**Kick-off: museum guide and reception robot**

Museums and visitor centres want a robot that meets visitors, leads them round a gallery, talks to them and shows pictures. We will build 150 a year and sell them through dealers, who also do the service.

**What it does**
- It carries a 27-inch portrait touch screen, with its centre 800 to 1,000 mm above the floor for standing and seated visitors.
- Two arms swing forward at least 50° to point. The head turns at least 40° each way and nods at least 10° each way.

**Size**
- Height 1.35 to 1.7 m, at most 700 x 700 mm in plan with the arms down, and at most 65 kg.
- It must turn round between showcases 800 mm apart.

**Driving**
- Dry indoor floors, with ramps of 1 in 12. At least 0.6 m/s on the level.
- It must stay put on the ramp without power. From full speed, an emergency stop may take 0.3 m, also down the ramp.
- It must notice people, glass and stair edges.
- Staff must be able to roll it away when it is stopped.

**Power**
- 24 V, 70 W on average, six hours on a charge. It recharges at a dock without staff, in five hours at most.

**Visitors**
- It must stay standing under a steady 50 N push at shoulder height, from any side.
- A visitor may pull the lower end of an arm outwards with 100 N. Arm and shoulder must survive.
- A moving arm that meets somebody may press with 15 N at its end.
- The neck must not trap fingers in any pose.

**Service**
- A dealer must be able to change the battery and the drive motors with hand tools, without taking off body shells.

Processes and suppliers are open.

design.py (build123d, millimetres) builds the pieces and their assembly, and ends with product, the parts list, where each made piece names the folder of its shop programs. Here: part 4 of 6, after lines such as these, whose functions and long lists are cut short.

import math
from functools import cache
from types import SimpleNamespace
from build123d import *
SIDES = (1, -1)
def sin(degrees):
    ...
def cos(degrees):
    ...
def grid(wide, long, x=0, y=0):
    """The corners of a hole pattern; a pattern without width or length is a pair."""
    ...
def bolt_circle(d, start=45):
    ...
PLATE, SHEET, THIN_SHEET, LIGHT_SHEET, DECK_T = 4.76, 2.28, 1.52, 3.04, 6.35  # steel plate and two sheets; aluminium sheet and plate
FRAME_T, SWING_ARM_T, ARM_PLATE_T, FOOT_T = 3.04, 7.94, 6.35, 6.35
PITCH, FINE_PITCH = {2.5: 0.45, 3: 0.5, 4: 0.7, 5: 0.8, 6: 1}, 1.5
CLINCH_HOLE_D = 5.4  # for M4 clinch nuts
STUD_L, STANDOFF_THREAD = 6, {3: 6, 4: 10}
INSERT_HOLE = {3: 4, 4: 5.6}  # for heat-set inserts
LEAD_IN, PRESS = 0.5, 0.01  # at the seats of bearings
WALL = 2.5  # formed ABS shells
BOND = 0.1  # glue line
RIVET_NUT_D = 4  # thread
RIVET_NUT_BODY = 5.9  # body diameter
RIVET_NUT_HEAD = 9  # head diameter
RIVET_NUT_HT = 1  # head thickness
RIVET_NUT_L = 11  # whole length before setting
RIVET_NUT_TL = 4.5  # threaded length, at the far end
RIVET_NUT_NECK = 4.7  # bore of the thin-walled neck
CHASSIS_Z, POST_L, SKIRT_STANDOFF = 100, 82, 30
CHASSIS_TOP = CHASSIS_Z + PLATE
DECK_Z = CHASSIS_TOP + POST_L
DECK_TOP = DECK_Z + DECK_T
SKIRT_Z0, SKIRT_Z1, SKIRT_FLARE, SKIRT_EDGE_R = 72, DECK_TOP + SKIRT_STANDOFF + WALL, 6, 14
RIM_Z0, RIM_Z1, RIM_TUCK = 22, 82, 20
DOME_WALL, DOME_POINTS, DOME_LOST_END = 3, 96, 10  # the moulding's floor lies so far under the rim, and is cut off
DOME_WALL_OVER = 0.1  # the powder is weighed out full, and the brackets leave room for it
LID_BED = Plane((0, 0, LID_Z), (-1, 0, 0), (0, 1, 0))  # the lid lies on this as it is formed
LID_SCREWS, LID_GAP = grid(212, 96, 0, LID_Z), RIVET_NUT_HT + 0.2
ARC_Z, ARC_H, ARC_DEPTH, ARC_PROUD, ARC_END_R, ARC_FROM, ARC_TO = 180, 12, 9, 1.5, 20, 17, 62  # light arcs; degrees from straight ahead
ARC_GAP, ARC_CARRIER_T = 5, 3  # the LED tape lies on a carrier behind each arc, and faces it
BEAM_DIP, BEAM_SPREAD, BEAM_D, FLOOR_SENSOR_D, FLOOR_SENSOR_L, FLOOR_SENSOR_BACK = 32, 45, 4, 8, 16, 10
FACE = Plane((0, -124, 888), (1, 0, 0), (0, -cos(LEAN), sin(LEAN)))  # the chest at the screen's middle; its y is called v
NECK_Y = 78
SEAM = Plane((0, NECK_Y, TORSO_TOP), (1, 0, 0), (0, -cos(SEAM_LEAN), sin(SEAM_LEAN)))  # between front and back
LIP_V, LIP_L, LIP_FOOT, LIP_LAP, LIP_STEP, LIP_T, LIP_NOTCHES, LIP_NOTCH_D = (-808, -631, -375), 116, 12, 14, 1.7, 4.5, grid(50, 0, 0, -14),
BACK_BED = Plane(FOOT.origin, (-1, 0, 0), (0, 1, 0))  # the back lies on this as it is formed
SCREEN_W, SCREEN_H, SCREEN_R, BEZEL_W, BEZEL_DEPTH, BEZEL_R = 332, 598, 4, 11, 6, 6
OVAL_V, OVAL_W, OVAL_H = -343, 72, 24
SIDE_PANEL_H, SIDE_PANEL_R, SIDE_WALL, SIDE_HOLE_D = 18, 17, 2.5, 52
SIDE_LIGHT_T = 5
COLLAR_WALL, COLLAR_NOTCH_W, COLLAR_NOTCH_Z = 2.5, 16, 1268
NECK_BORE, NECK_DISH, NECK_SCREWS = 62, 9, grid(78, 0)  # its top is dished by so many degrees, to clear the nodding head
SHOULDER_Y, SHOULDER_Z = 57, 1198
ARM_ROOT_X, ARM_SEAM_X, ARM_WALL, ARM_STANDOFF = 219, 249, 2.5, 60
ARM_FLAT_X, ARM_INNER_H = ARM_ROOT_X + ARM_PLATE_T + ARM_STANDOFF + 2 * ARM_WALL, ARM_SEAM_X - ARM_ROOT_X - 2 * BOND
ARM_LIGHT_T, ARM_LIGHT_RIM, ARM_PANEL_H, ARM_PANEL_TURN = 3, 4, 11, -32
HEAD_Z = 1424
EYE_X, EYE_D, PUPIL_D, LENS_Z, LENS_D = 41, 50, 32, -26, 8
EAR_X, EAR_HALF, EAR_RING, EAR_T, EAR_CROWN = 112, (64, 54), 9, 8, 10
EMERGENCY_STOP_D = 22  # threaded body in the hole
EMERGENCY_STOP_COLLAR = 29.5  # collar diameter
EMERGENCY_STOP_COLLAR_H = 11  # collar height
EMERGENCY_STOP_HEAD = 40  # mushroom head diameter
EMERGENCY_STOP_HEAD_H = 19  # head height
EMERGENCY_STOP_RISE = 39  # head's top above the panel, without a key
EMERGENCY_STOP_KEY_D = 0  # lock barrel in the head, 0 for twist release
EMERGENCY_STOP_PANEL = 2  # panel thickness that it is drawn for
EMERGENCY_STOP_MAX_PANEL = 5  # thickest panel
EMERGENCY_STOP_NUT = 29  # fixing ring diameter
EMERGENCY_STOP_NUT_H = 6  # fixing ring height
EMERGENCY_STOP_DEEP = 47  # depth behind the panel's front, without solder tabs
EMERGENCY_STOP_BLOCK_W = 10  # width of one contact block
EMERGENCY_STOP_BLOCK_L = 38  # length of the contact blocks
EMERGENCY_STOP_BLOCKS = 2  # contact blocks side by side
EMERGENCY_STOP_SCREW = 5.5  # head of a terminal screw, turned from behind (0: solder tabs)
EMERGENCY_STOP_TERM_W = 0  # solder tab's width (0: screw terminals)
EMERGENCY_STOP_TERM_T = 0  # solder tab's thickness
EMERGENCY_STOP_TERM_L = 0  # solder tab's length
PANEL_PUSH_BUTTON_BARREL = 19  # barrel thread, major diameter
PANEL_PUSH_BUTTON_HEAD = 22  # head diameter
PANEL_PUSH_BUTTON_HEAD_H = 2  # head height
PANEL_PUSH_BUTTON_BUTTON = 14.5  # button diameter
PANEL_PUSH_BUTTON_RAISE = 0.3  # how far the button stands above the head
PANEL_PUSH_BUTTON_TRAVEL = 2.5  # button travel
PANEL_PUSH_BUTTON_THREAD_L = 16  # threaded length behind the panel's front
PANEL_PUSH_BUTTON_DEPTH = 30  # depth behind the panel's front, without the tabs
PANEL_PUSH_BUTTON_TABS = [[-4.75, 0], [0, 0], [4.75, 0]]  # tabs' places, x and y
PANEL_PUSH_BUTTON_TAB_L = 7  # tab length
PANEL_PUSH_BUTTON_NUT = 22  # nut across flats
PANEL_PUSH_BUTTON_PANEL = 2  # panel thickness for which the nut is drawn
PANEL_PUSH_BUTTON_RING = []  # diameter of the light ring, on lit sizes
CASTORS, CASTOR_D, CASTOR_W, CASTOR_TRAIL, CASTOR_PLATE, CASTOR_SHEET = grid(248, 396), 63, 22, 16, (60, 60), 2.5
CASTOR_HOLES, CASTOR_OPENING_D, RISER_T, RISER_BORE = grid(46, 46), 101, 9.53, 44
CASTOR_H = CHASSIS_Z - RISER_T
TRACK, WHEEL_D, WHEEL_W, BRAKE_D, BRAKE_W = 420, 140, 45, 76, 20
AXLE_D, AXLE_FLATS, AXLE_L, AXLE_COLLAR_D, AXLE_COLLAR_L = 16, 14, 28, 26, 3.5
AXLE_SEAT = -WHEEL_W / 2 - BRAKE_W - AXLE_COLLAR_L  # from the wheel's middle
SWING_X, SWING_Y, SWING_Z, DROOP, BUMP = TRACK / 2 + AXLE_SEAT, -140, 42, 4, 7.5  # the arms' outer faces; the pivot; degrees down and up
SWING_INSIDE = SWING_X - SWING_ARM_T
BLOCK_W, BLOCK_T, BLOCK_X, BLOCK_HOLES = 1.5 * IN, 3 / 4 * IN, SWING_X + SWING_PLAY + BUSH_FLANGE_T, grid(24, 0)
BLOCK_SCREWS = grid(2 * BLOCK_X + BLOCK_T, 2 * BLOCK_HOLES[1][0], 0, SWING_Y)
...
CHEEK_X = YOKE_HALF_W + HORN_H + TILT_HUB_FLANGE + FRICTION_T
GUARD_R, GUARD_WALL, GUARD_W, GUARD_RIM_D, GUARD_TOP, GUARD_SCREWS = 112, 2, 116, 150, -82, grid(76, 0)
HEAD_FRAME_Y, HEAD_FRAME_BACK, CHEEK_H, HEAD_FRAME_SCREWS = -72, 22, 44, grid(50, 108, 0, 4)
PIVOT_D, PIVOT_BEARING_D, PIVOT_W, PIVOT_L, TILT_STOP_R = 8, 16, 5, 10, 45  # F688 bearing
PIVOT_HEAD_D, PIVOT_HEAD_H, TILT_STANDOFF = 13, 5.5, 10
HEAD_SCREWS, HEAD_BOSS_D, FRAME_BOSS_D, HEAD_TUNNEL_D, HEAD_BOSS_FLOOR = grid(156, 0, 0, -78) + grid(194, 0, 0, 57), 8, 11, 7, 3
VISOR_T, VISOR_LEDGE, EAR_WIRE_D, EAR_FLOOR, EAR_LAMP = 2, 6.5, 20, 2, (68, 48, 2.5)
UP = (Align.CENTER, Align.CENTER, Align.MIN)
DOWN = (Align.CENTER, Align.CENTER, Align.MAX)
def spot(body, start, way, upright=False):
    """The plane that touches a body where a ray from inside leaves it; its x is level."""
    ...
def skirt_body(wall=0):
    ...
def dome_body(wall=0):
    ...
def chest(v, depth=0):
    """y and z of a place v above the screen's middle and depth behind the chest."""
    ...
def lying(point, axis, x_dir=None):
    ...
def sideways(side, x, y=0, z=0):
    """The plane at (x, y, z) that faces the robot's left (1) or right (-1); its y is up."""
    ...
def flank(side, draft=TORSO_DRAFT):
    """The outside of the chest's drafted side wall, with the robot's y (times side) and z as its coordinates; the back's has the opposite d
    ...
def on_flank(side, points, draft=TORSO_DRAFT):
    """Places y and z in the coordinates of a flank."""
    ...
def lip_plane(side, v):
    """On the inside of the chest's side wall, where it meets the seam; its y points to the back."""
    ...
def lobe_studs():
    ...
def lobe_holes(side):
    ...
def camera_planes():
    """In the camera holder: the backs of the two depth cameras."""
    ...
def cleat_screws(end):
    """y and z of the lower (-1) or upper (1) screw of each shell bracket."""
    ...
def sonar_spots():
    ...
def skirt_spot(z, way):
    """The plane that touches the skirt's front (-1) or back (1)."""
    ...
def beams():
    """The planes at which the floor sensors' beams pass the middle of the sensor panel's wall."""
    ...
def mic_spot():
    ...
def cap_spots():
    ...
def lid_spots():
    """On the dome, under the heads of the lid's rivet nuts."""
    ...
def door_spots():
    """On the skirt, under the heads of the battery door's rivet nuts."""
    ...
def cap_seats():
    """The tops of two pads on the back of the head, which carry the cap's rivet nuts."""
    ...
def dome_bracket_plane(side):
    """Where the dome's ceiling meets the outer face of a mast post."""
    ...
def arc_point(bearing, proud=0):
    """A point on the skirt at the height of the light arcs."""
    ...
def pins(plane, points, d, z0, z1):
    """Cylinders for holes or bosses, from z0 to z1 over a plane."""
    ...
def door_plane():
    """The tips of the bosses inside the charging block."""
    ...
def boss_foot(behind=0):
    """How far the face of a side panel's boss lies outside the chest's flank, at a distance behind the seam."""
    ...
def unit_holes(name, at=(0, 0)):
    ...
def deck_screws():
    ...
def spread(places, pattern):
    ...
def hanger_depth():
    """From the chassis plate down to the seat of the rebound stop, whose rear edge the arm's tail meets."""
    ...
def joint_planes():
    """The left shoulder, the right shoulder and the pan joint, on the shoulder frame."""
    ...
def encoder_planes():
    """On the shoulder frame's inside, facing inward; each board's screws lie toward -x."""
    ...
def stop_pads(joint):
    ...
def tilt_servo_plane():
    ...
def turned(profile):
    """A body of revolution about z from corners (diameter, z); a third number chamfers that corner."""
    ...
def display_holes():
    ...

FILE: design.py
def make_emergency_stop_head():
    with BuildPart() as head:
        with Locations((0, 0, EMERGENCY_STOP_RISE - EMERGENCY_STOP_HEAD_H / 2)):
            Cylinder(EMERGENCY_STOP_HEAD / 2, EMERGENCY_STOP_HEAD_H)
        fillet(head.edges().group_by(Axis.Z)[-1], 0.5 * EMERGENCY_STOP_HEAD_H)
        fillet(head.edges().group_by(Axis.Z)[0], 1.5)
        with Locations((0, 0, EMERGENCY_STOP_COLLAR_H - 0.8)):
            Cylinder(0.41 * EMERGENCY_STOP_D, EMERGENCY_STOP_RISE - EMERGENCY_STOP_COLLAR_H - 2, align=(Align.CENTER, Align.CENTER, Align.MIN))
        if EMERGENCY_STOP_KEY_D:
            with Locations((0, 0, EMERGENCY_STOP_RISE - 1)):
                Cylinder(EMERGENCY_STOP_KEY_D / 2, 5, align=(Align.CENTER, Align.CENTER, Align.MIN))
            with Locations((0, 0, EMERGENCY_STOP_RISE + 4)):
                Box(2, 0.55 * EMERGENCY_STOP_KEY_D, 6, mode=Mode.SUBTRACT)  # keyway
        else:
            with BuildSketch(Plane.XY.offset(EMERGENCY_STOP_RISE)):  # arrows that show the way to turn
                for a in (0, 120, 240):
                    SlotArc(CenterArc((0, 0), 0.19 * EMERGENCY_STOP_HEAD, a, 60), 0.035 * EMERGENCY_STOP_HEAD)
                    with Locations(Location((0.19 * EMERGENCY_STOP_HEAD * math.cos(math.radians(a)), 0.19 * EMERGENCY_STOP_HEAD * math.sin(math.radians(a)), 0), (0, 0, a + 30))):
                        RegularPolygon(0.07 * EMERGENCY_STOP_HEAD, 3)
            extrude(amount=-0.7, mode=Mode.SUBTRACT)
    return head.part


def make_emergency_stop_nut():
    with BuildPart() as nut:
        with Locations((0, 0, -EMERGENCY_STOP_PANEL - EMERGENCY_STOP_NUT_H / 2)):
            Cylinder(EMERGENCY_STOP_NUT / 2, EMERGENCY_STOP_NUT_H)
            with PolarLocations(EMERGENCY_STOP_NUT / 2, 12):
                Cylinder(0.05 * EMERGENCY_STOP_NUT, EMERGENCY_STOP_NUT_H, mode=Mode.SUBTRACT)
            Cylinder(EMERGENCY_STOP_D / 2, EMERGENCY_STOP_NUT_H, mode=Mode.SUBTRACT)
    return nut.part


def make_emergency_stop_contacts():
    top = -EMERGENCY_STOP_MAX_PANEL - EMERGENCY_STOP_NUT_H - 2
    with BuildPart() as contacts:
        with Locations((0, 0, top - 3)):
            Box(EMERGENCY_STOP_COLLAR, EMERGENCY_STOP_COLLAR, 6)  # coupling on the body's end
        fillet(contacts.edges().filter_by(Axis.Z), 2)
        with Locations((0, 0, (top - 6 - EMERGENCY_STOP_DEEP) / 2)):
            with GridLocations(EMERGENCY_STOP_BLOCK_W, 0, EMERGENCY_STOP_BLOCKS, 1):
                Box(EMERGENCY_STOP_BLOCK_W - 0.3, EMERGENCY_STOP_BLOCK_L, EMERGENCY_STOP_DEEP + top - 6)
        if EMERGENCY_STOP_SCREW:
            with GridLocations(EMERGENCY_STOP_BLOCK_W, EMERGENCY_STOP_BLOCK_L, EMERGENCY_STOP_BLOCKS, 2):
                with Locations((0, 0, 8 - EMERGENCY_STOP_DEEP)):
                    Box(4.5, 12, 4.5, mode=Mode.SUBTRACT)  # the wire goes in at the block's end
            with GridLocations(EMERGENCY_STOP_BLOCK_W, EMERGENCY_STOP_BLOCK_L - 10, EMERGENCY_STOP_BLOCKS, 2):
                with Locations((0, 0, -EMERGENCY_STOP_DEEP)):
                    Cylinder(EMERGENCY_STOP_SCREW / 2 + 0.5, 6, mode=Mode.SUBTRACT)
                with Locations((0, 0, 2.2 - EMERGENCY_STOP_DEEP)):
                    Cylinder(EMERGENCY_STOP_SCREW / 2, 2.4)  # terminal screw, sunk
                with Locations((0, 0, 1 - EMERGENCY_STOP_DEEP)):
                    Box(EMERGENCY_STOP_SCREW, 1, 1.6, mode=Mode.SUBTRACT)
        else:
            with Locations((0, 0, -EMERGENCY_STOP_DEEP - EMERGENCY_STOP_TERM_L / 2)):
                with GridLocations(EMERGENCY_STOP_BLOCK_W, EMERGENCY_STOP_BLOCK_L - 1.6 * EMERGENCY_STOP_TERM_W, EMERGENCY_STOP_BLOCKS, 2):
                    Box(EMERGENCY_STOP_TERM_W, EMERGENCY_STOP_TERM_T, EMERGENCY_STOP_TERM_L)
    return contacts.part


def make_panel_push_button_body():
    with BuildPart() as body:
        with Locations((0, 0, PANEL_PUSH_BUTTON_HEAD_H / 2)):
            Cylinder(PANEL_PUSH_BUTTON_HEAD / 2, PANEL_PUSH_BUTTON_HEAD_H)
        chamfer(body.edges().sort_by(Axis.Z)[-1], 0.8)
        with Locations((0, 0, -PANEL_PUSH_BUTTON_THREAD_L / 2)):
            Cylinder(PANEL_PUSH_BUTTON_BARREL / 2, PANEL_PUSH_BUTTON_THREAD_L)
        with Locations((0, 0, -PANEL_PUSH_BUTTON_DEPTH / 2)):
            Cylinder(PANEL_PUSH_BUTTON_BARREL / 2 - 1, PANEL_PUSH_BUTTON_DEPTH)  # plastic switch block
        with Locations(*[(x, y, -PANEL_PUSH_BUTTON_DEPTH - PANEL_PUSH_BUTTON_TAB_L / 2) for x, y in PANEL_PUSH_BUTTON_TABS]):
            Box(0.5, 2.2 if PANEL_PUSH_BUTTON_BARREL < 14 else 2.8, PANEL_PUSH_BUTTON_TAB_L)
        with Locations(*[Location((x, y, -PANEL_PUSH_BUTTON_DEPTH - PANEL_PUSH_BUTTON_TAB_L + 2), (0, 90, 0)) for x, y in PANEL_PUSH_BUTTON_TABS]):
            Cylinder(0.6, 1, mode=Mode.SUBTRACT)
        for ring in PANEL_PUSH_BUTTON_RING:  # light ring round the button
            with Locations((0, 0, PANEL_PUSH_BUTTON_HEAD_H)):
                Cylinder(ring / 2, 0.5, mode=Mode.SUBTRACT)
        with Locations((0, 0, PANEL_PUSH_BUTTON_HEAD_H - 2.6 - PANEL_PUSH_BUTTON_TRAVEL)):
            Cylinder(PANEL_PUSH_BUTTON_BUTTON / 2 + 0.1, 9, align=(Align.CENTER, Align.CENTER, Align.MIN), mode=Mode.SUBTRACT)
    return body.part


def make_panel_push_button_button():
    with BuildPart() as button:
        with Locations((0, 0, PANEL_PUSH_BUTTON_HEAD_H - 2.5)):
            Cylinder(PANEL_PUSH_BUTTON_BUTTON / 2, 2.5 + PANEL_PUSH_BUTTON_RAISE, align=(Align.CENTER, Align.CENTER, Align.MIN))
        fillet(button.edges().sort_by(Axis.Z)[-1], 0.25)
    return button.part


def make_panel_push_button_nut():
    with BuildPart() as nut:
        with BuildSketch(Plane.XY.offset(-PANEL_PUSH_BUTTON_PANEL)):
            RegularPolygon(PANEL_PUSH_BUTTON_NUT / 2, 6, major_radius=False)
            Circle(PANEL_PUSH_BUTTON_BARREL / 2 + 0.04, mode=Mode.SUBTRACT)
        extrude(amount=-3)
    return nut.part


# ---------------------------------------------------------------- fasteners


def hexagon(flats, z0, z1):
    with BuildPart() as prism:
        with BuildSketch(Plane.XY.offset(z0)):
            RegularPolygon(flats / 2, 6, major_radius=False)
        extrude(amount=z1 - z0)
    return prism.part


def socket_screw(head, d, length, key):
    """head: the outline above the shank."""
    with BuildPart() as screw:
        add(turned([(0, -length), (d, -length, 0.12 * d), *head, (0, head[-1][1])]))
        add(hexagon(key, 0.45 * head[-1][1], head[-1][1]), mode=Mode.SUBTRACT)
    return screw.part


@cache
def cap_screw(d, length):
    """ISO 4762"""
    head, key = {2.5: (4.5, 2), 4: (7, 3), 5: (8.5, 4), 6: (10, 5)}[d]
    return socket_screw([(d, 0), (head, 0), (head, d, 0.1 * d)], d, length, key)


@cache
def button_screw(d, length):
    """ISO 7380"""
    head, key = {3: (5.7, 2), 4: (7.6, 2.5), 6: (10.5, 4)}[d]
    return socket_screw([(d, 0), (head, 0), (head, 0.1 * d), (0.8 * head, 0.38 * d), (0.48 * head, 0.55 * d)], d, length, key)


def shoulder_screw():
    """ISO 7379, 8 mm with M6; the shoulder ends at z = 0."""
    with BuildPart() as screw:
        add(turned([(0, -11), (6, -11, LEAD_IN), (6, 0), (PIVOT_D - 0.03, 0), (PIVOT_D - 0.03, PIVOT_L), (PIVOT_HEAD_D, PIVOT_L), (PIVOT_HEAD_D, PIVOT_L + PIVOT_HEAD_H, LEAD_IN), (0, PIVOT_L + PIVOT_HEAD_H)]))
        add(hexagon(4, PIVOT_L + 2, PIVOT_L + PIVOT_HEAD_H), mode=Mode.SUBTRACT)
    return screw.part


def clinch_nut():
    """M4"""
    return turned([(4, -0.9), (CLINCH_HOLE_D, -0.9), (CLINCH_HOLE_D, 0), (7.9, 0), (7.9, 2), (4, 2)])


def make_rivet_nut_nut():
    with BuildPart() as nut:
        Cylinder(RIVET_NUT_HEAD / 2, RIVET_NUT_HT, align=(Align.CENTER, Align.CENTER, Align.MIN))
        Cylinder(RIVET_NUT_BODY / 2, RIVET_NUT_L - RIVET_NUT_HT, align=(Align.CENTER, Align.CENTER, Align.MAX))
        chamfer(nut.faces().sort_by(Axis.Z)[0].edges(), 0.4)
        with Locations((0, 0, (RIVET_NUT_HT - RIVET_NUT_L) / 2 - 0.3)):
            with PolarLocations(RIVET_NUT_BODY / 2, 24):  # straight knurl
                Box(0.3, 0.06 * RIVET_NUT_BODY, RIVET_NUT_L - RIVET_NUT_HT - 0.6, mode=Mode.SUBTRACT)
        Cylinder(RIVET_NUT_D / 2, 3 * RIVET_NUT_L, mode=Mode.SUBTRACT)
        with Locations((0, 0, RIVET_NUT_HT - RIVET_NUT_L + RIVET_NUT_TL)):  # the neck that folds
            Cylinder(RIVET_NUT_NECK / 2, RIVET_NUT_L, align=(Align.CENTER, Align.CENTER, Align.MIN), mode=Mode.SUBTRACT)
    return nut.part


@cache
def tapping_screw():
    """2.9 x 9.5, pan head"""
    with BuildPart() as screw:
        add(turned([(0, -9.5), (0.6, -9.5), (2.9, -7.2), (2.9, 0), (5.5, 0), (5.5, 1.4), (3.6, 2.4), (0, 2.4)]))
        with Locations([Location((0, 0, 2.4), turn) for turn in (0, 90)]):
            Box(3, 0.7, 2.6, mode=Mode.SUBTRACT)
    return screw.part


@cache
def nut(d, flats, high, collar=0):
    with BuildPart() as body:
        add(hexagon(flats, 0, high))
        if collar:
            Cylinder(0.47 * flats, high + collar, align=UP)
        Hole(d / 2)
    return body.part


@cache
def standoff(d, length):
    """Male and female, standing on z = 0."""
    with BuildPart() as body:
        add(hexagon({3: 5.5, 4: 7}[d], 0, length))
        Cylinder(d / 2, STUD_L, align=DOWN)
        add(pins(Plane.XY, [(0, 0)], d, length - STANDOFF_THREAD[d], length), mode=Mode.SUBTRACT)
    return body.part


def make_tie_mount():
    with BuildPart() as mount:
        Cylinder(TIE_MOUNT_D / 2, 1.5, align=UP)
        Box(8, 6, TIE_MOUNT_H, align=UP)
        with Locations((0, 0, TIE_MOUNT_H - 2)):
            Box(5, 6, 4, align=DOWN, mode=Mode.SUBTRACT)
    return mount.part


@cache
def insert(d):
    return turned([(d, 0), (INSERT_HOLE[d], 0), (INSERT_HOLE[d], -2 * d), (d, -2 * d)])


# ---------------------------------------------------------------- where the copies stand


def on(frames, points=((0, 0),), z=0, flip=False, turn=0):
    """A place over each point of each frame; flip turns the piece face down."""
    frames = [f.location if isinstance(f, Plane) else f for f in (frames if isinstance(frames, list) else [frames])]
    return [frame * Pos(*point, z) * Rot(180 * flip, 0, turn) for frame in frames for point in points]


def both_hands(planes, z, thickness):
    """A flat piece on the left plane, and turned over on the right one."""
    return on(planes[0], z=z) + on(planes[1], z=z + thickness, flip=True, turn=180)


def on_wall(room, z, bearings):
    """Places on the inside of a shell, facing inward."""
    return on([spot(room, (0, 0, z), (sin(b), -cos(b), 0)) for b in bearings], z=-2 * BOND, flip=True)


FLOOR, CHASSIS, DECK = Plane.XY, Plane.XY.offset(CHASSIS_TOP), Plane.XY.offset(DECK_TOP)
TRAY = Plane((0, TUBE / 2 + LIGHT_SHEET, TRAY_Z), (-1, 0, 0), (0, 1, 0))
HEAD = Pos(0, NECK_Y, HEAD_Z)
SPEAKER_PIECES = ("Speaker frame", "Speaker magnet", "Speaker cone", "Speaker terminals")


def base_places():
    wheels, pivots = [sideways(side, side * TRACK / 2, 0, WHEEL_D / 2) for side in SIDES], [sideways(side, side * BLOCK_X, SWING_Y, SWING_Z) for side in SIDES]
    castors, bay, hands = on(FLOOR, CASTORS, CASTOR_H), Pos(0, BATTERY_Y), [Rot(0, 0, 0), Rot(0, 0, 180)]
    drops = on(CHASSIS, FRONT_DROPS, flip=True) + on(FLOOR, REAR_DROPS, CHASSIS_Z - DROP_STANDOFF - PCB_T, flip=True)
    clamps, hangers = on(hands, [(CLAMP_X, 0)], SEAT_Z - CLAMP_GAP), on([Pos(0, REBOUND_Y) * hand for hand in hands], [(HANGER_X, 0)], CHASSIS_Z)
    stops = on([bay * hand for hand in hands[::-1]], [(0, BAY_L / 2)], BATTERY_Z)
    holders, panel, block = on(sonar_spots(), z=INSET_PROUD - INSET_DEPTH), on(skirt_spot(ARC_Z, -1)), on(door_plane())
    sonars = holders + on(block, [REAR_SONAR])
    dome_brackets = [dome_bracket_plane(side) for side in SIDES]
    return {
        "Chassis plate": on(FLOOR, z=CHASSIS_Z),
        "Castor plate": castors,
        "Castor fork": castors,
        "Castor wheel": on([sideways(1, x, y + CASTOR_TRAIL, CASTOR_D / 2) for x, y in CASTORS]),
        "Castor screw": on(castors, CASTOR_HOLES, -CASTOR_SHEET, flip=True),
        "Castor riser": castors,
        "Deck post": on(CHASSIS, MAST_POSTS + CORNER_POSTS),
        "Rim post": on(FLOOR, RIM_POSTS, CHASSIS_Z - RIM_POST_L),
        "Post screw": on(FLOOR, MAST_POSTS + CORNER_POSTS, CHASSIS_Z, flip=True) + on(CHASSIS, RIM_POSTS),
        "Drop sensor": drops,
        "Drop standoff": on(FLOOR, spread(REAR_DROPS, DROP_HOLES), CHASSIS_Z, flip=True),
        "Drop sensor screw": on(drops[:2], DROP_HOLES, -PCB_T, flip=True) + on(drops[2:], DROP_HOLES),
        "Battery tray": on(bay, z=CHASSIS_TOP),
        "Battery stop": stops,
        "Battery stop screw": on(stops, BATTERY_STOP_HOLES, SHEET),
        "Battery pad": on([stop * Plane.XZ.location for stop in stops], [(0, BATTERY_PAD_Z)]),
        "Battery": on(bay, z=BATTERY_Z),
        "Twist beam": on(Plane.YZ, [(SWING_Y, SWING_Z)]),
        "Pivot pin": on(pivots, z=SWING_INSIDE - BLOCK_X),
        "Swing arm": on(Plane.YZ, z=SWING_INSIDE) + on(Plane.YZ, z=-SWING_X),
        "Spring seat": on(hands, [(SPRING_X, 0)], SEAT_Z),
        "Spring guide": on(FLOOR, SPRINGS, SEAT_Z + SEAT_T) + on(FLOOR, SPRINGS, DECK_Z, flip=True),
        "Pivot block": on(pivots),
        "Pivot bush": on(pivots),
        "Pivot block screw": on(CHASSIS, BLOCK_SCREWS),
        "Hub motor stator": on(wheels),
        "Hub motor wheel": on(wheels),
        "Axle clamp": clamps,
        "Axle clamp screw": on(clamps, CLAMP_HOLES, -AXLE_CLAMP[2], flip=True),
        "Wheel spring": on(FLOOR, SPRINGS, DECK_Z - SPRING_FITTED),
        "Bump stop": on(FLOOR, BUMP_STOPS[::-1], CHASSIS_Z, flip=True),
        "Rebound hanger": hangers,
        "Hanger screw": on(hangers, HANGER_HOLES, -SHEET, flip=True),
        "Rebound stop": on(hangers, [HANGER_PAD], -hanger_depth()),
        "Deck": on(FLOOR, z=DECK_Z),
        "Deck grommet": on(DECK, DECK_GROMMETS),
        "Deck screw": on(DECK, CORNER_POSTS),
        **{name: on(DECK, [at]) for name, at in DECK_UNITS.items()},
        "Deck unit screw": on(DECK, deck_screws(), UNIT_BASE),
        "Deck standoff": on(DECK, DECK_BOARD_SCREWS),
        **{name: on(DECK, [at], BOARD_STANDOFF) for name, at in DECK_BOARDS.items()},
        "Deck board screw": on(DECK, DECK_BOARD_SCREWS, BOARD_STANDOFF + PCB_T),
        "Skirt standoff": on(DECK, SKIRT_SCREWS),
        "Bottom rim": on(FLOOR, z=RIM_Z1, flip=True, turn=180),
        "Rim washer": on(FLOOR, RIM_POSTS, RIM_Z0, flip=True),
        "Rim screw": on(FLOOR, RIM_POSTS, RIM_Z0 - RIM_WASHER[2], flip=True),
        "Skirt": on(FLOOR),
        "Skirt screw": on(FLOOR, SKIRT_SCREWS, SKIRT_Z1),
        **{name: both_hands([FLOOR, FLOOR], ARC_Z, 0) for name in ("Light arc", "Arc tape carrier", "Arc LED tape")},
        "Sensor panel": panel,
        "Floor sensor holder": panel,
        "Floor sensor": on([panel[0] * beam.location for beam in beams()], z=-FLOOR_SENSOR_BACK),
        "Charging socket": on(block, [JACK_AT], INSET_DEPTH),
        "Socket nut": on(block, [JACK_AT], flip=True),
        "Infrared receiver": on(block, [BEACON_AT]),
        "Receiver screw": on(block, spread([BEACON_AT], IR_HOLES), -PCB_T, flip=True),
        "Charging block": block,
        "Door nut": on(door_spots()),
        "Door screw": on(door_spots(), z=RIVET_NUT_HT + WALL),
        "Charging contact": on(block, CONTACTS, INSET_DEPTH),
        "Contact thin nut": on(block, CONTACTS, flip=True),
        "Contact nut": on(block, CONTACTS, -THIN_NUT_T, flip=True),
        "Dome bracket": on(dome_brackets, flip=True),
        "Dome clinch nut": on(dome_brackets, DOME_SCREWS, -SHEET, flip=True),
        "Dome": on(FLOOR),
        "Lid nut": on(lid_spots()),
        "Fuse lid": on(LID_BED),
        "Lid screw": on(lid_spots(), z=LID_GAP + WALL),
        "Dome screw": on(dome_brackets, DOME_SCREWS, DOME_WALL + DOME_WALL_OVER),
        "Skirt tie mount": on_wall(skirt_body(WALL), *SKIRT_TIES),
        "Dome tie mount": on_wall(dome_body(DOME_WALL), *DOME_TIES),
        "Sonar holder": holders,
        "Sonar": sonars,
        "Sonar screw": on(sonars, SONAR_HOLES, -PCB_T, flip=True),
    }

def torso_places():
    feet, crossbars = on(DECK, grid(2 * MAST_X, 0, 0, MAST_Y)), [FLOOR.offset(corner.Z) for corner in BRACKET_CORNERS]
    posts, flanks = [sideways(side, side * (MAST_X + TUBE / 2), MAST_Y) for side in SIDES], [flank(side) for side in SIDES]
    brackets, (mount_holes, cleat_holes) = [Pos(corner) for corner in BRACKET_CORNERS], display_holes()
    window, microphones = on(FACE, [(0, OVAL_V)], -WALL), on(mic_spot(), z=-MIC_DEPTH)
    cameras = [window[0] * back.location for back in camera_planes()]
    cleats = []
    for side in SIDES:
        for v in CLEAT_V:
            wall = flank(side).offset(-WALL)
            corner = wall.intersect(Axis((0, *chest(v, DISPLAY_BACK)), (1, 0, 0)))
            cleats.append(Plane(corner, wall.z_dir - FACE.z_dir * wall.z_dir.dot(FACE.z_dir), -FACE.z_dir))
    front_screws = [place for side in SIDES for place in on(flank(side), on_flank(side, sorted(cleat_screws(-1) + cleat_screws(1))))]
    bosses, lobe_bosses = ([on(flank(side), on_flank(side, points), boss_foot(behind)) for side in SIDES] for points, behind in ((FRONT_STUDS, 0), (lobe_studs(), LOBE_STUDS_BEHIND)))
    studs = [place for front, rear in zip(bosses, lobe_bosses) for place in front + rear]
    return {
        "Mast foot": feet,
        "Mast post": on(feet, z=FOOT_T),
        "Crossbar": on([sideways(1, -CROSSBAR_L / 2, 0, z) for z in CROSSBAR_Z]),
        "Mast sleeve": on(posts[::-1], [(0, z) for z in POST_SIDE_BOLTS], -TUBE) + on(crossbars, CROSSBAR_HOLES, -TUBE),
        "Tray sleeve": on(Plane.XZ, [(side * MAST_X, z) for side in SIDES[::-1] for z in POST_BACK_BOLTS], -TUBE / 2),
        "Mast screw": on(feet, FOOT_HOLES, FOOT_T),
        "Frame shim": on(posts, [(0, sum(FRAME_PIN_Z) / 2)]),
        "Frame pin": on(posts, [(0, z) for z in FRAME_PIN_Z], FRAME_PLAY + FRAME_T - FRAME_PIN_L),
        "Dome bracket bolt": on(posts, [(0, z) for z in DOME_BOLT_Z], SHEET),
        "Dome bracket nut": on(posts, [(0, z) for z in DOME_BOLT_Z], -TUBE, flip=True),
        "Frame bolt": on(posts, [(0, z) for z in FRAME_BOLT_Z], FRAME_PLAY + FRAME_T),
        "Frame nut": on(posts, [(0, z) for z in FRAME_BOLT_Z], -TUBE, flip=True),
        "Screen bracket": brackets,
        "Screen bracket bolt": on(crossbars, CROSSBAR_HOLES, SHEET),
        "Screen bracket nut": on(crossbars, CROSSBAR_HOLES, -TUBE, flip=True),
        "Back clinch nut": on(HATCH, sorted(BACK_SCREWS + HATCH_SCREWS, key=lambda at: at[1]), -WALL - SHEET, flip=True),
        "Modem clinch nut": on(brackets[0], unit_holes("Modem", MODEM_AT), flip=True),
        "Loom grommet": on(brackets[1], [(0, LOOM_HOLE_Y)], SHEET),
        "Modem": on(brackets[0], [MODEM_AT], SHEET),
        "Modem screw": on(brackets[0], unit_holes("Modem", MODEM_AT), SHEET + UNIT_BASE),
        "Electronics tray": on(TRAY, z=-LIGHT_SHEET),
        "Tray bolt": on(TRAY, TRAY_BOLTS),
        "Tray nut": on(TRAY, TRAY_BOLTS, -LIGHT_SHEET - MAST_DEEP, flip=True),
        **{name: on(TRAY, [at]) for name, at in TRAY_UNITS.items()},
        "Tray unit screw": on(TRAY, [p for name, at in TRAY_UNITS.items() for p in unit_holes(name, at)], UNIT_BASE),
        "Tray clinch nut": on(TRAY, [p for name, at in TRAY_UNITS.items() for p in unit_holes(name, at)], -LIGHT_SHEET, flip=True),
        "Tray standoff": on(TRAY, spread([BODY_BOARD_AT], BOARD_HOLES)),
        "Body board": on(TRAY, [BODY_BOARD_AT], BOARD_STANDOFF),
        "Body board screw": on(TRAY, spread([BODY_BOARD_AT], BOARD_HOLES), BOARD_STANDOFF + PCB_T),
        "Display": on(FACE, z=-GLASS_DEPTH),
        "Display screw": on(FACE, mount_holes, -DISPLAY_BACK - SHEET, flip=True),
        "Shell bracket": on(cleats),
        "Shell bracket screw": on(FACE, cleat_holes, -DISPLAY_BACK - SHEET, flip=True),
        "Torso front": on(SEAM),
        "Seam lip": on([lip_plane(side, v) for side in SIDES for v in LIP_V]),
        "Front screw": front_screws,
        "Front clinch nut": on(front_screws, z=-WALL - SHEET, flip=True),
        "Screen gasket": on(FACE, z=-BEZEL_DEPTH - WALL, flip=True),
        "Camera window": window,
        "Camera holder": window,
        "Depth camera": cameras,
        "Depth camera screw": on(cameras, CAMERA_HOLES, -PCB_T, flip=True),
        "Microphone insert": microphones,
        "Microphone array": microphones,
        "Microphone screw": on(microphones, MIC_HOLES, -PCB_T, flip=True),
        "Side LED tape": both_hands(flanks, 0, TAPE_T),
        "Left side panel": on(flanks[0], z=PANEL_GAP),
        "Right side panel": on(flanks[1], z=PANEL_GAP),
        "Side light": both_hands(flanks, PANEL_GAP + SIDE_PANEL_H - WALL, SIDE_LIGHT_T),
        "Panel boss": sum(bosses, []),
        "Lobe boss": sum(lobe_bosses, []),
        "Panel insert": on(studs, flip=True),
        "Panel stud": studs,
        "Panel grommet": [place for side in SIDES for place in on(flank(side), on_flank(side, FRONT_STUDS)) + on(*lobe_holes(side)[:2])],
        "Torso back": on(BACK_BED),
        "Back washer": on(HATCH, BACK_SCREWS),
        "Back screw": on(HATCH, BACK_SCREWS, BACK_WASHER[2]),
        "Hatch": on(HATCH),
        "Hatch screw": on(HATCH, HATCH_SCREWS, THIN_SHEET),
        "Fan": on(HATCH, [(0, FAN_V)], flip=True),
        "Fan screw": on(HATCH, spread([(0, FAN_V)], FAN_HOLES), THIN_SHEET),
        "Speaker baffle": on(HATCH, flip=True, turn=180),
        **{piece: on(HATCH, SPEAKERS, -BAFFLE_T - SPEAKER_FLANGE, turn=180) for piece in SPEAKER_PIECES},
        "Speaker screw": on(HATCH, spread(SPEAKERS, SPEAKER_HOLES), THIN_SHEET),
        "Speaker nut": on(HATCH, spread(SPEAKERS, SPEAKER_HOLES), -BAFFLE_T - SPEAKER_FLANGE, flip=True),
        **{f"Emergency stop {piece}": on(HATCH, [(0, STOP_V)], THIN_SHEET) for piece in ("body", "head", "contacts")},
        "Emergency stop nut": on(HATCH, [(0, STOP_V)], EMERGENCY_STOP_PANEL),
        **{name + piece: on(HATCH, [(0, v)], z) for name, v in BUTTON_V.items() for piece, z in ((" body", THIN_SHEET), ("", THIN_SHEET), (" nut", PANEL_PUSH_BUTTON_PANEL))},
        "Collar standoff": on(joint_planes()[2], COLLAR_STUDS),
        "Collar": on(FLOOR),
        "Neck": on(FLOOR, [(0, NECK_Y)], NECK_Z),
        "Neck screw": on(Pos(0, NECK_Y), NECK_SCREWS, COLLAR_FLOOR, flip=True),
        "Collar stud": on(joint_planes()[2], COLLAR_STUDS, COLLAR_STANDOFF, flip=True),
        "Collar grommet": on(joint_planes()[2], COLLAR_STUDS, COLLAR_FLOOR + COLLAR_WALL - FRAME_TOP),
    }


def joint_places():
    planes = joint_planes()
    servos = on(planes, [(GEAR_CENTRES, 0)]) + [HEAD * tilt_servo_plane().location]
    horns = on(servos[:3], turn=180 / PINION_TEETH)
    encoders = on(encoder_planes()) + [HEAD * lying((-CHEEK_X - LIGHT_SHEET, 0, 0), (-1, 0, 0), (0, 1, 0)).location]
    boards = [place * Pos(0, 0, high) for place, high in zip(encoders, (SHOULDER.standoff, SHOULDER.standoff, PAN.standoff, TILT_STANDOFF))]
    found = {
        "Shoulder frame": on(FLOOR),
        "Shoulder standoff": on(encoders[:2], ENCODER_HOLES),
        "Pan standoff": on(encoders[2], ENCODER_HOLES),
        "Tilt standoff": on(encoders[3], ENCODER_HOLES),
        "Encoder board": boards,
        "Encoder screw": on(boards, ENCODER_HOLES, PCB_T),
        "Servo": servos,
        "Servo horn": horns + servos[3:],
        "Servo screw": on(servos, SERVO_HOLES, -FRAME_T, flip=True),
        "Pinion": on(horns, z=-HORN_H - PINION_T),
        "Pinion screw": on(horns, HORN_HOLES, -HORN_H - PINION_T, flip=True),
        "Stop pad": on(planes[:2], stop_pads(SHOULDER), -FRAME_T, flip=True) + on(planes[2], stop_pads(PAN), -FRAME_T, flip=True),
        "Housing screw": on(planes[:2], bolt_circle(SHOULDER.screws), -FRAME_T, flip=True) + on(planes[2], bolt_circle(PAN.screws), -FRAME_T, flip=True),
        "Shoulder stop plate": on(planes[0], z=STOP_PLATE_Z) + on(planes[1], z=STOP_PLATE_Z + SHEET, flip=True),
        "Pan stop plate": on(planes[2], z=STOP_PLATE_Z),
        "Shoulder limit plate": on(planes[0], z=LIMIT_Z) + on(planes[1], z=LIMIT_Z + PLATE, flip=True),
        "Pan limit plate": on(planes[2], z=LIMIT_Z),
        "Limit screw": on(planes[:2], [(-SHOULDER.limit_r, 0)], HOUSING_Z1) + on(planes[2], [(-PAN.limit_r, 0)], HOUSING_Z1),
    }
    bearings = [(HOUSING_Z0, False), (HOUSING_Z1 - BEARING_W, False)]
    for name, joint, frames in (("Shoulder", SHOULDER, planes[:2]), ("Pan", PAN, planes[2:])):
        disc = joint.disc_free - joint.disc_travel
        stack = {"housing": [(0, False)], "shaft": [(0, False)], "bearing outer": bearings, "bearing inner": bearings, "spacer": [(HOUSING_Z0 + BEARING_W, False)], "shim": [(HOUSING_Z0, True), (HOUSING_Z1, False)],
                 "friction washer": [(STOP_PLATE_Z, True), (GEAR_Z, True)], "gear": [(GEAR_Z, False)], "clutch plate": [(CLUTCH_PLATE_Z, False)],
                 "disc spring": [(CLUTCH_PLATE_Z - k * disc, flip) for k in range(1, joint.discs, 2) for flip in (False, True)],
                 "lock nut": [(CLUTCH_PLATE_Z - joint.discs * disc - k * joint.nut[1], True) for k in (0, 1)], "encoder magnet": [(joint.end, False)]}
        for piece, heights in stack.items():
            found[f"{name} {piece}"] = [on(frame, z=z, flip=flip)[0] for frame in frames for z, flip in heights]
    return found


def arm_places():
    roots, seams, flats = ([sideways(side, side * x, SHOULDER_Y, SHOULDER_Z) for side in SIDES] for x in (ARM_ROOT_X + ARM_WALL, ARM_SEAM_X, ARM_FLAT_X))
    posts = [place for root, side in zip(roots, SIDES) for place in on(root, [(side * y, z) for y, z in ARM_POSTS], ARM_PLATE_T)]
    return {
        "Left arm inner": on(seams[0], z=-2 * BOND, flip=True, turn=180),
        "Right arm inner": on(seams[1], z=-2 * BOND, flip=True, turn=180),
        "Arm plate": both_hands(roots, 0, ARM_PLATE_T),
        "Arm flange screw": on(roots, bolt_circle(SHOULDER.flange_screws), ARM_PLATE_T),
        "Arm standoff": posts,
        "Left arm outer": on(seams[0]),
        "Right arm outer": on(seams[1]),
        **{name: both_hands(flats, 0, ARM_LIGHT_T) for name in ("Arm light", "Arm light core")},
        "Arm LED tape": both_hands(flats, ARM_LIGHT_T / 2, 0),
        "Arm light screw": on(posts, z=ARM_STANDOFF + ARM_WALL + ARM_LIGHT_T),
        "Left arm panel": on(flats[0], z=ARM_LIGHT_T, turn=-ARM_PANEL_TURN),
        "Right arm panel": on(flats[1], z=ARM_LIGHT_T, turn=ARM_PANEL_TURN),
    }


def head_places():
    face, idle, ears = HEAD * Plane.XZ.location, HEAD * sideways(-1, -YOKE_IDLE_W).location, [HEAD * sideways(side, side * EAR_X).location for side in SIDES]
    bosses, camera, cap_screws = on(face, HEAD_FRAME_SCREWS, -HEAD_FRAME_Y, flip=True), on(face, [(0, LENS_Z)], -FACE_CAMERA_Y), [HEAD * plane.location for plane in cap_spots()]
    bearing, eyes = on(idle, z=CHEEK_X - YOKE_IDLE_W + LIGHT_SHEET + 1 - PIVOT_W), [HEAD, HEAD * Rot(0, 180, 0)]
    hub, cheek = HEAD * Plane.YZ.offset(YOKE_HALF_W + HORN_H).location, TILT_HUB_FLANGE + FRICTION_T + LIGHT_SHEET
    return {
        **{name: [HEAD] for name in ("Yoke", "Neck guard", "Head frame", "Head front", "Head rear", "Visor", "Cap", "Cap hook")},
        "Yoke screw": on(HEAD, bolt_circle(PAN.flange_screws), YOKE_Z + FRAME_T),
        "Guard screw": on(HEAD, GUARD_SCREWS, YOKE_Z + FRAME_T),
        "Tilt hub": [hub],
        "Tilt friction washer": on(hub, z=TILT_HUB_FLANGE) + on(hub, z=cheek),
        "Tilt shim": on(hub, z=cheek + FRICTION_T),
        "Tilt wave spring": on(hub, z=TILT_HUB_L - TILT_SPRING[2]),
        "Tilt clutch plate": on(hub, z=TILT_HUB_L),
        "Tilt draw screw": on(hub, z=TILT_HUB_L + SHEET),
        "Horn screw": on(hub, HORN_HOLES, TILT_HUB_L + SHEET),
        "Tilt encoder magnet": on(idle, z=FRAME_T + PIVOT_L + PIVOT_HEAD_H - MAGNET_T),
        "Tilt bearing outer": bearing,
        "Tilt bearing inner": bearing,
        "Tilt pivot": on(idle, z=FRAME_T),
        "Tilt pivot nut": on(idle, [(0, 0), (TILT_STOP_R, 0)], flip=True),
        "Tilt stop pin": on(idle, [(TILT_STOP_R, 0)], FRAME_T),
        "Face insert": bosses,
        "Face screw": on(bosses, z=LIGHT_SHEET),
        "Head insert": on(face, HEAD_SCREWS, flip=True),
        "Head screw": on(face, HEAD_SCREWS, -HEAD_BOSS_FLOOR, flip=True),
        "Eye ring": eyes,
        "Pupil": eyes,
        "Eye board": on(face, z=-EYE_BOARD_Y - PCB_T),
        "Eye board screw": on(face, EYE_BOARD_HOLES, -EYE_BOARD_Y - PCB_T, flip=True),
        "Face camera": camera,
        "Face camera screw": on(camera, FACE_CAMERA_HOLES, -PCB_T, flip=True),
        "Ear light": ears,
        "Ear lamp": on(ears, z=EAR_FLOOR),
        "Ear cap": on(ears, z=EAR_T),
        "Cap nut": [HEAD * seat.location for seat in cap_seats()],
        "Cap screw": cap_screws,
    }


@cache
def places():
    return base_places() | torso_places() | joint_places() | arm_places() | head_places()


def placed(name, piece):
    return [place * piece for place in places()[name]]


# ---------------------------------------------------------------- words for the product's lists


def every(*names):
    return [f"{name}-{k + 1}" for name in names for k in range(len(places()[name]))]


def share(k, parts, *names):
    """The copies that belong to the k-th of several alike assemblies."""
    return [copy for name in names for i, copy in enumerate(every(name)) if i * parts // len(every(name)) == k]


def place_of(copy):
    name, _, number = copy.rpartition("-")
    return Plane(places()[name][int(number) - 1])


def put(copies, way, travel):
    return {"put": copies, "from": list(way), "travel": travel}


def fit(copies, travel=30, way=1, reach=None):
    """Steps that bring copies in along their own z axes, from above (1) or below (-1); reach is the way on from there to the outside."""
    steps = {}
    for copy in copies:
        steps.setdefault(tuple(round(way * c, 5) + 0 for c in place_of(copy).z_dir), []).append(copy)
    return [{"put": some, "path": [[travel * c for c in axis], list(reach)]} if reach else put(some, axis, travel) for axis, some in steps.items()]


def built(name, first, steps, way, travel):
    """A group that is built on the bench and then fitted."""
    return [{"group": name, "steps": [{"put": [first]}, *steps]}, put(["@" + name], way, travel)]


def with_nuts(bracket, nuts, way, travel):
    return built(f"{bracket.lower()} with nuts", bracket, fit(nuts, 10), way, travel)


def joined(how, name, *hosts):
    """Each copy of a piece is joined to its share of the hosts."""
    copies, others = every(name), every(*hosts)
    return [[copy, others[k * len(others) // len(copies)], how] for k, copy in enumerate(copies)]


def made(name, material, finish, **more):
    return {name: {"folder": name.lower().replace(" ", "_"), "material": material, "finish": finish, **more}}


def bought(name, item, material, finish, grams, threads=(), **more):
    return {name: {"bought": item, "material": material, "finish": finish, "grams": grams, **({"threads": threads} if threads else {}), **more}}


def standard(item, *names):
    return {name: {"bought": item} for name in names}


def thread(d, z0, z1, points=((0, 0),), male=False, pitch=None):
    return [{"male": male, "d": d, "pitch": pitch or PITCH[d], "from": [*p, z0], "to": [*p, z1]} for p in points]


def standoff_threads(d, length):
    return thread(d, 0, -STUD_L, male=True) + thread(d, length, length - STANDOFF_THREAD[d])


# ---------------------------------------------------------------- wiring

COLOURS = {"GND": "black", **dict.fromkeys(("BAT", "CHARGE", "SOCKET", "WHEELS", "BODY", "DECK", "LAMPS", "+12V", "+5V"), "red"), "SERVO": "orange"}
SIGNAL_COLOURS, BRAKE_NETS = ("white", "yellow", "green", "blue"), ("FEED", "STOP2", "BRAKE", "STANDBY", "PUSH")
SIGNAL, FINE = "AWG26", "AWG26 silicone"
SENSOR_CABLE, SIGNAL_CABLE, SERVO_CABLE = "0.08 cable", "0.14 cable", "0.34 cable"
CABLE_D = {SENSOR_CABLE: {3: 3, 4: 3.3, 5: 3.5}, SIGNAL_CABLE: {3: 3.5}, SERVO_CABLE: {4: 5.2}}  # over the jacket, by the number of cores


def header(board, plug, copy=1):
    return {"board": f"{board}-{copy}", "ref": f"J{list(PLUGS[board]).index(plug) + 1}", "keyed": "labelled, and cut to reach its own socket"}


def end_on(copy, by, at, out, row=(1, 0, 0), **more):
    """An end that is given in its piece's own coordinates."""
    place = place_of(copy)
    out, row = (place.from_local_coords(way) - place.origin for way in (out, row))
    return {"on": copy, "by": by, "at": list(place.from_local_coords(at)), "out": list(out), "row": list(row), **more}


def port(unit, name):
    kind, at, out = (DISPLAY_PORTS if unit == "Display" else UNITS[unit][1])[name]
    return end_on(f"{unit}-1", kind, at, out, (0, 1, 0) if out[0] else (1, 0, 0))


def module_port(copy):
    kind, at = MODULE_PORTS[copy.rpartition("-")[0]]
    return end_on(copy, kind, (*at, -PCB_T - SOCKET_H), (0, 0, -1))


def tie(copy, at, along=(0, 0, 1)):
    return {"tie": copy, "at": list(at), "along": list(along)}


def bridge_tie(copy, plane, bridge, d):
    x, y, turn = bridge
    return tie(copy, plane.from_local_coords((x, y, d / 2 + 0.3)), plane.x_dir * cos(turn) + plane.y_dir * sin(turn))


def post_tie(side, z, d, outward=-1, y=5):
    """Near the back of the post's outer (1) or inner (-1) face."""
    return tie(f"Mast post-{1 + (side > 0)}", (side * (MAST_X + outward * ((TUBE + d) / 2 + 0.3)), y, z))


def tray_tie(name, d):
    return bridge_tie("Electronics tray-1", TRAY, TRAY_TIES[name], d)


def mount_ties(name):
    return {f"mount {k}": {"tie": copy, "at": list(place_of(copy).offset(TIE_MOUNT_H + 2.6).origin), "along": list(place_of(copy).x_dir)} for k, copy in enumerate(every(name), 1)}


def encoder(k, size=SENSOR_CABLE):
    return header("Encoder board", "signals", k), size, 0.02


def pin_to_pin(near, far, nets, size, amps):
    return [[f"{net}>{net[:3]}" if net[:3] in ("SIN", "COS") else net, f"{near}.{k}", f"{far}.{k}", f"{size} {COLOURS.get(net, SIGNAL_COLOURS[k % 4])}", amps if net in COLOURS else min(amps, 0.5 if net in BRAKE_NETS else 0.1)]
            for k, net in enumerate(nets.split(), 1)]


def jacketed_cable(plug, cores, size, amps):
    """It comes ready-made with its plugs, and runs pin to pin."""
    return {"kind": f"{cores}x{size}", "d": CABLE_D[size][cores], "from": plug, "to": f"{plug} end", "amps": amps}


def loom(name, after, board, loads, holds, runs, cover=None):
    """Wires from a board's plugs to their loads: far end, wire and amps for each plug. The far end is called "<plug> end"."""
    ends = {key: end for plug, (far, *_) in loads.items() for key, end in ((plug, header(board, plug)), (f"{plug} end", far))}
    wires = [wire for plug, (_, size, amps) in loads.items() if size not in CABLE_D for wire in pin_to_pin(plug, f"{plug} end", PLUGS[board][plug][1], size, amps)]
    cables = [jacketed_cable(plug, len(PLUGS[board][plug][1].split()), size, amps) for plug, (_, size, amps) in loads.items() if size in CABLE_D]
    return {"name": name, "after": after, "ends": ends, "holds": holds, "runs": [{"via": run, "cover": cover} if cover else run for run in runs], "wires": wires, "cables": cables}


def one_run(first, way, last):
    """Holds and run of a way that has its holds written into it."""
    holds = {f"tie {k}": stop for k, stop in enumerate(way) if isinstance(stop, dict)}
    return holds, [[first, *[f"tie {k}" if isinstance(stop, dict) else stop for k, stop in enumerate(way)], last]]


def lead(name, after, board, plug, load, way, cover=None):
    return loom(name, after, board, {plug: load}, *one_run(plug, way, f"{plug} end"), cover)


def cable(name, after, kind, d, amps, first, last, way):
    holds, runs = one_run("a", way, "b")
    return {"name": name, "after": after, "ends": {"a": first, "b": last}, "holds": holds, "runs": runs, "cables": [{"kind": kind, "d": d, "from": "a", "to": "b", "amps": amps}]}


def base_harnesses():
    after, up = "Mast screw-8", (0, 0, 1)
    deck = {name: bridge_tie("Deck-1", DECK, bridge, 6 if "motor" in name else 4) for name, bridge in DECK_TIES.items()}
    axles = [end_on(copy, "lead", (0, 0, AXLE_SEAT - AXLE_L), (0, 0, -1)) for copy in every("Hub motor stator")]
    drops = {f"drop {k}": (end_on(copy, "lead", (0, 0, -PCB_T), (0, 0, -1)), SENSOR_CABLE, 0.02) for k, copy in zip((1, 3, 2, 4), every("Drop sensor"))}
    rear = {side: [(side * 88, 212, 185), (side * 87, 212, 130), bridge_tie("Chassis plate-1", CHASSIS, bridge, 3), 105, (side * 80, 264, 98), (side * 48, 246, 88)] for side, bridge in CHASSIS_TIES.items()}
    pack = [end_on("Battery-1", "lead", (x, BATTERY[1] / 2, 58), (0, 1, 0)) for x in (-58, -40)]
    floors = {f"floor {k}": (end_on(f"Floor sensor-{k}", "lead", (0, 0, -FLOOR_SENSOR_L), (0, 0, -1)), SENSOR_CABLE, 0.02) for k in (1, 2, 3)}
    arcs = [end_on(f"Arc LED tape-{k}", "lead", arc_point(bearing, TAPE_T - ARC_DEPTH - ARC_GAP) + Vector(0, 0, side * TAPE_W / 2), (0, 0, side), (cos(bearing), sin(bearing), 0))
            for k, side, bearing in ((1, 1, ARC_TO - 4), (2, -1, ARC_FROM + 4))]
    return [
        lead("Battery lead", "Battery stop screw-4", "Power board", "battery", (pack[0], "AWG12 silicone", 15), [190, (-52, 195, 255), (-55, 222, 215), (-55, 215, 175)]),
        lead("Battery switch lead", "Battery stop screw-4", "Power board", "switch", (pack[1], SIGNAL, 0.5), [220, (-45, 130, 240), (-36, 205, 225), (-40, 208, 178)]),
        lead("Wheel supply", after, "Power board", "wheels", (port("Wheel driver", "supply"), "AWG14 silicone", 8.4), [190, (-108, 80, 245), (-108, 10, 232), (-106, -30, 210)]),
        lead("Wheel stop lead", after, "Power board", "stop", (port("Wheel driver", "stop"), SIGNAL_CABLE, 0.5), [185, (-122, 75, 228), (-119, 10, 216), (-119, -35, 210)]),
        cable("Left motor cable", after, "3x0.75 + 9x0.14 robot cable", 6, 4.2, axles[0], port("Wheel driver", "left"), [215, (98, 4, 95), (94, 18, 170), (82, 19, 205), deck["left motor"], 150, (-25, 8, 205), (-46, -30, 208)]),
        cable("Right motor cable", after, "3x0.75 + 9x0.14 robot cable", 6, 4.2, axles[1], port("Wheel driver", "right"), [210, (-98, 4, 95), (-92, 24, 170), (-90, 12, 205), deck["right motor"], 40]),
        lead("Navigation supply", after, "Power board", "navigation", (port("Navigation computer", "supply"), "AWG20", 0.7), [85, (-48, 88, 232), deck["power"], 180, (-20, 20, 222), (50, -5, 222)], "twisted"),
        lead("Board link", after, "Power board", "link", (header("Chassis board", "link"), "AWG24", 0.3), [85, (0, 131, 240)]),
        lead("Wheel bus", after, "Chassis board", "bus", (port("Wheel driver", "bus"), SIGNAL, 0.05), [330, (80, 135, 250), (-20, 60, 240), (-64, -30, 215)], "twisted"),
        lead("Chassis serial", after, "Chassis board", "serial", (port("Navigation computer", "serial"), SENSOR_CABLE, 0.01), [220, (30, 95, 235), (76, -25, 225)]),
        cable("Lidar cable", after, "USB cable", 3.5, 0.4, end_on("Lidar-1", "lead", (10, UNITS["Lidar"][0][1] / 2, 20), (0, 1, 0)), port("Navigation computer", "lidar"), [190, (10, -45, 213), (28, -20, 211)]),
        loom("Front drop sensors", after, "Chassis board", {plug: drops[plug] for plug in ("drop 1", "drop 3")}, {"front": deck["front"], "middle": deck["middle"]},
             [["drop 1 end", 325, (-195, -104, 135), (-40, -114, 150), (-5, -116, 178), (-3, -104, 201), "front"], ["drop 3 end", 325, (195, -104, 135), (40, -114, 150), (5, -116, 178), (3, -104, 201), "front"],
              ["front", 125, (8, 10, 212), "middle"], ["middle", 125, (35, 85, 215), (78, 100, 228), "drop 1"], ["middle", 135, (40, 82, 215), (92, 100, 228), "drop 3"]]),
        lead("Right rear drop sensor", after, "Chassis board", "drop 2", drops["drop 2"], [270, (28, 192, 232), (-10, 204, 212), (-70, 208, 204), *rear[-1]]),
        lead("Left rear drop sensor", after, "Chassis board", "drop 4", drops["drop 4"], [190, (70, 195, 228), *rear[1]]),
        loom("Skirt loom", "@skirt", "Chassis board", {"arc 1": (arcs[0], SIGNAL, 0.09), "arc 2": (arcs[1], SIGNAL, 0.09), **floors}, mount_ties("Skirt tie mount"),
             [["arc 2 end", 85, "mount 1", 110, "mount 2"], ["floor 1 end", 95, (10, -250, 206), "mount 2"], ["floor 2 end", 85, (14, -246, 208), "mount 2"], ["floor 3 end", 85, (16, -243, 203), "mount 2"],
              ["mount 2", 125, (122, -243, 206), "mount 3", 145, "mount 4"], ["arc 1 end", 85, "mount 4"], ["mount 4", 138, (243, 0, 206), "mount 5"],
              ["mount 5", 175, (215, 95, 208), (145, 115, 230), "arc 1"], ["mount 5", 190, (215, 105, 208), (145, 138, 230), "arc 2"],
              ["mount 5", 210, (215, 100, 212), (135, 150, 240), "floor 1"], ["mount 5", 220, (215, 104, 214), (140, 165, 240), "floor 2"], ["mount 5", 205, (215, 108, 212), (145, 160, 232), "floor 3"]]),
        lead("Beacon lead", "@door", "Chassis board", "beacon", (module_port("Infrared receiver-1"), SENSOR_CABLE, 0.01), [185, (62, 200, 240), (12, 222, 195), (2, 234, 168)]),
        lead("Rear sonar lead", "@door", "Chassis board", "sonar 4", (module_port("Sonar-4"), SENSOR_CABLE, 0.02), [160, (50, 195, 240), (-6, 226, 205)]),
        lead("Socket lead", "@door", "Power board", "socket", (end_on("Charging socket-1", "lead", (0, 0, -JACK_L), (0, 0, -1)), "AWG22", 3), [240, (-24, 180, 258), (-42, 226, 215), (-45, 236, 150)]),
        {"name": "Charging lead", "after": "@door",
         "ends": {"plug": header("Power board", "charge"), **{pole: end_on(copy, "ring M5", (0, 0, THIN_NUT_T), (0, 1, 0), up, after=copy) for pole, copy in zip(("plus", "minus"), every("Contact thin nut"))}},
         "holds": {"fork": {"at": (-14, 216, 165), "along": up}},
         "runs": [["plug", 145, (-18, 192, 245), "fork"], ["fork", 110, (6, 236, 120), (20, 256, 112), "plus"], ["fork", 105, (-14, 236, 120), (-20, 256, 112), "minus"]],
         "wires": [["CHARGE", "plug.1", "plus.1", "AWG16 silicone red", 8], ["GND", "plug.2", "minus.1", "AWG16 silicone black", 8]]},
        loom("Sonar loom", "@dome", "Chassis board", {f"sonar {k}": (module_port(f"Sonar-{k}"), SENSOR_CABLE, 0.02) for k in (1, 2, 3)},
             mount_ties("Dome tie mount") | {"fork": {"at": (110, 116, 275), "along": (1, 0, 0)}},
             [["sonar 3 end", 120, "mount 1", 135, "mount 2"], ["sonar 1 end", 75, "mount 2"], ["mount 2", 135, "mount 3", 135, "mount 4"], ["sonar 2 end", 95, "mount 4"], ["mount 4", 130, "mount 5", 130, "mount 6", 140, "fork"],
              ["fork", 105, "sonar 1"], ["fork", 95, "sonar 2"], ["fork", 85, "sonar 3"]]),
    ]

def arm_light_leads(k, hand, side, way):
    """The torso's lead goes through the shaft before the shells close, and meets the tape's own lead in a plug pair behind the arm's opening."""
    def at(x, y, z):
        return side * x, SHOULDER_Y + y, SHOULDER_Z + z

    name, plug, shell = f"{hand.capitalize()} arm light lead", f"arm {k + 1}", f"{hand.capitalize()} arm outer-1"
    pair = {"on": shell, "by": "PicoBlade 2", "at": at(ARM_FLAT_X - ARM_WALL - 2.5, 11, -19), "row": (0, 1, 0)}
    tape = end_on(f"Arm LED tape-{k + 1}", "lead", (ARM_WIRE_HOLE[0] - 3, ARM_TAPE_END, 0), (0.4, -0.6, -0.7 * side))
    holds, runs = one_run("plug", [95, at(278, 10, -65), {"by": "tape", "on": shell, "at": at(ARM_FLAT_X - ARM_WALL - 1.5, -2, -110), "along": (0, 0, 1)}, 180, at(272, -40, -215), at(274, -50, -246)], "tape")
    return [lead(name, "Display screw-4", "Body board", plug, (pair | {"out": ABOVE, "after": f"@{hand} arm"}, FINE, 0.1), [*way, 430, at(74, -22, -48), at(90, 0, 0), at(235, 0, 0), at(262, 6, 16)], "sleeve"),
            {"name": f"{hand.capitalize()} arm tape lead", "after": f"Arm LED tape-{k + 1}", "ends": {"plug": pair | {"out": BELOW, "mates": f"{name}.{plug} end"}, "tape": tape},
             "holds": holds, "runs": runs, "wires": pin_to_pin("plug", "tape", PLUGS["Body board"][plug][1], FINE, 0.1)}]


def stop_terminal(block, end):
    return end_on("Emergency stop contacts-1", "ferrule", (block * EMERGENCY_STOP_BLOCK_W / 2, end * EMERGENCY_STOP_BLOCK_L / 2, 8 - EMERGENCY_STOP_DEEP), (0, end, 0))
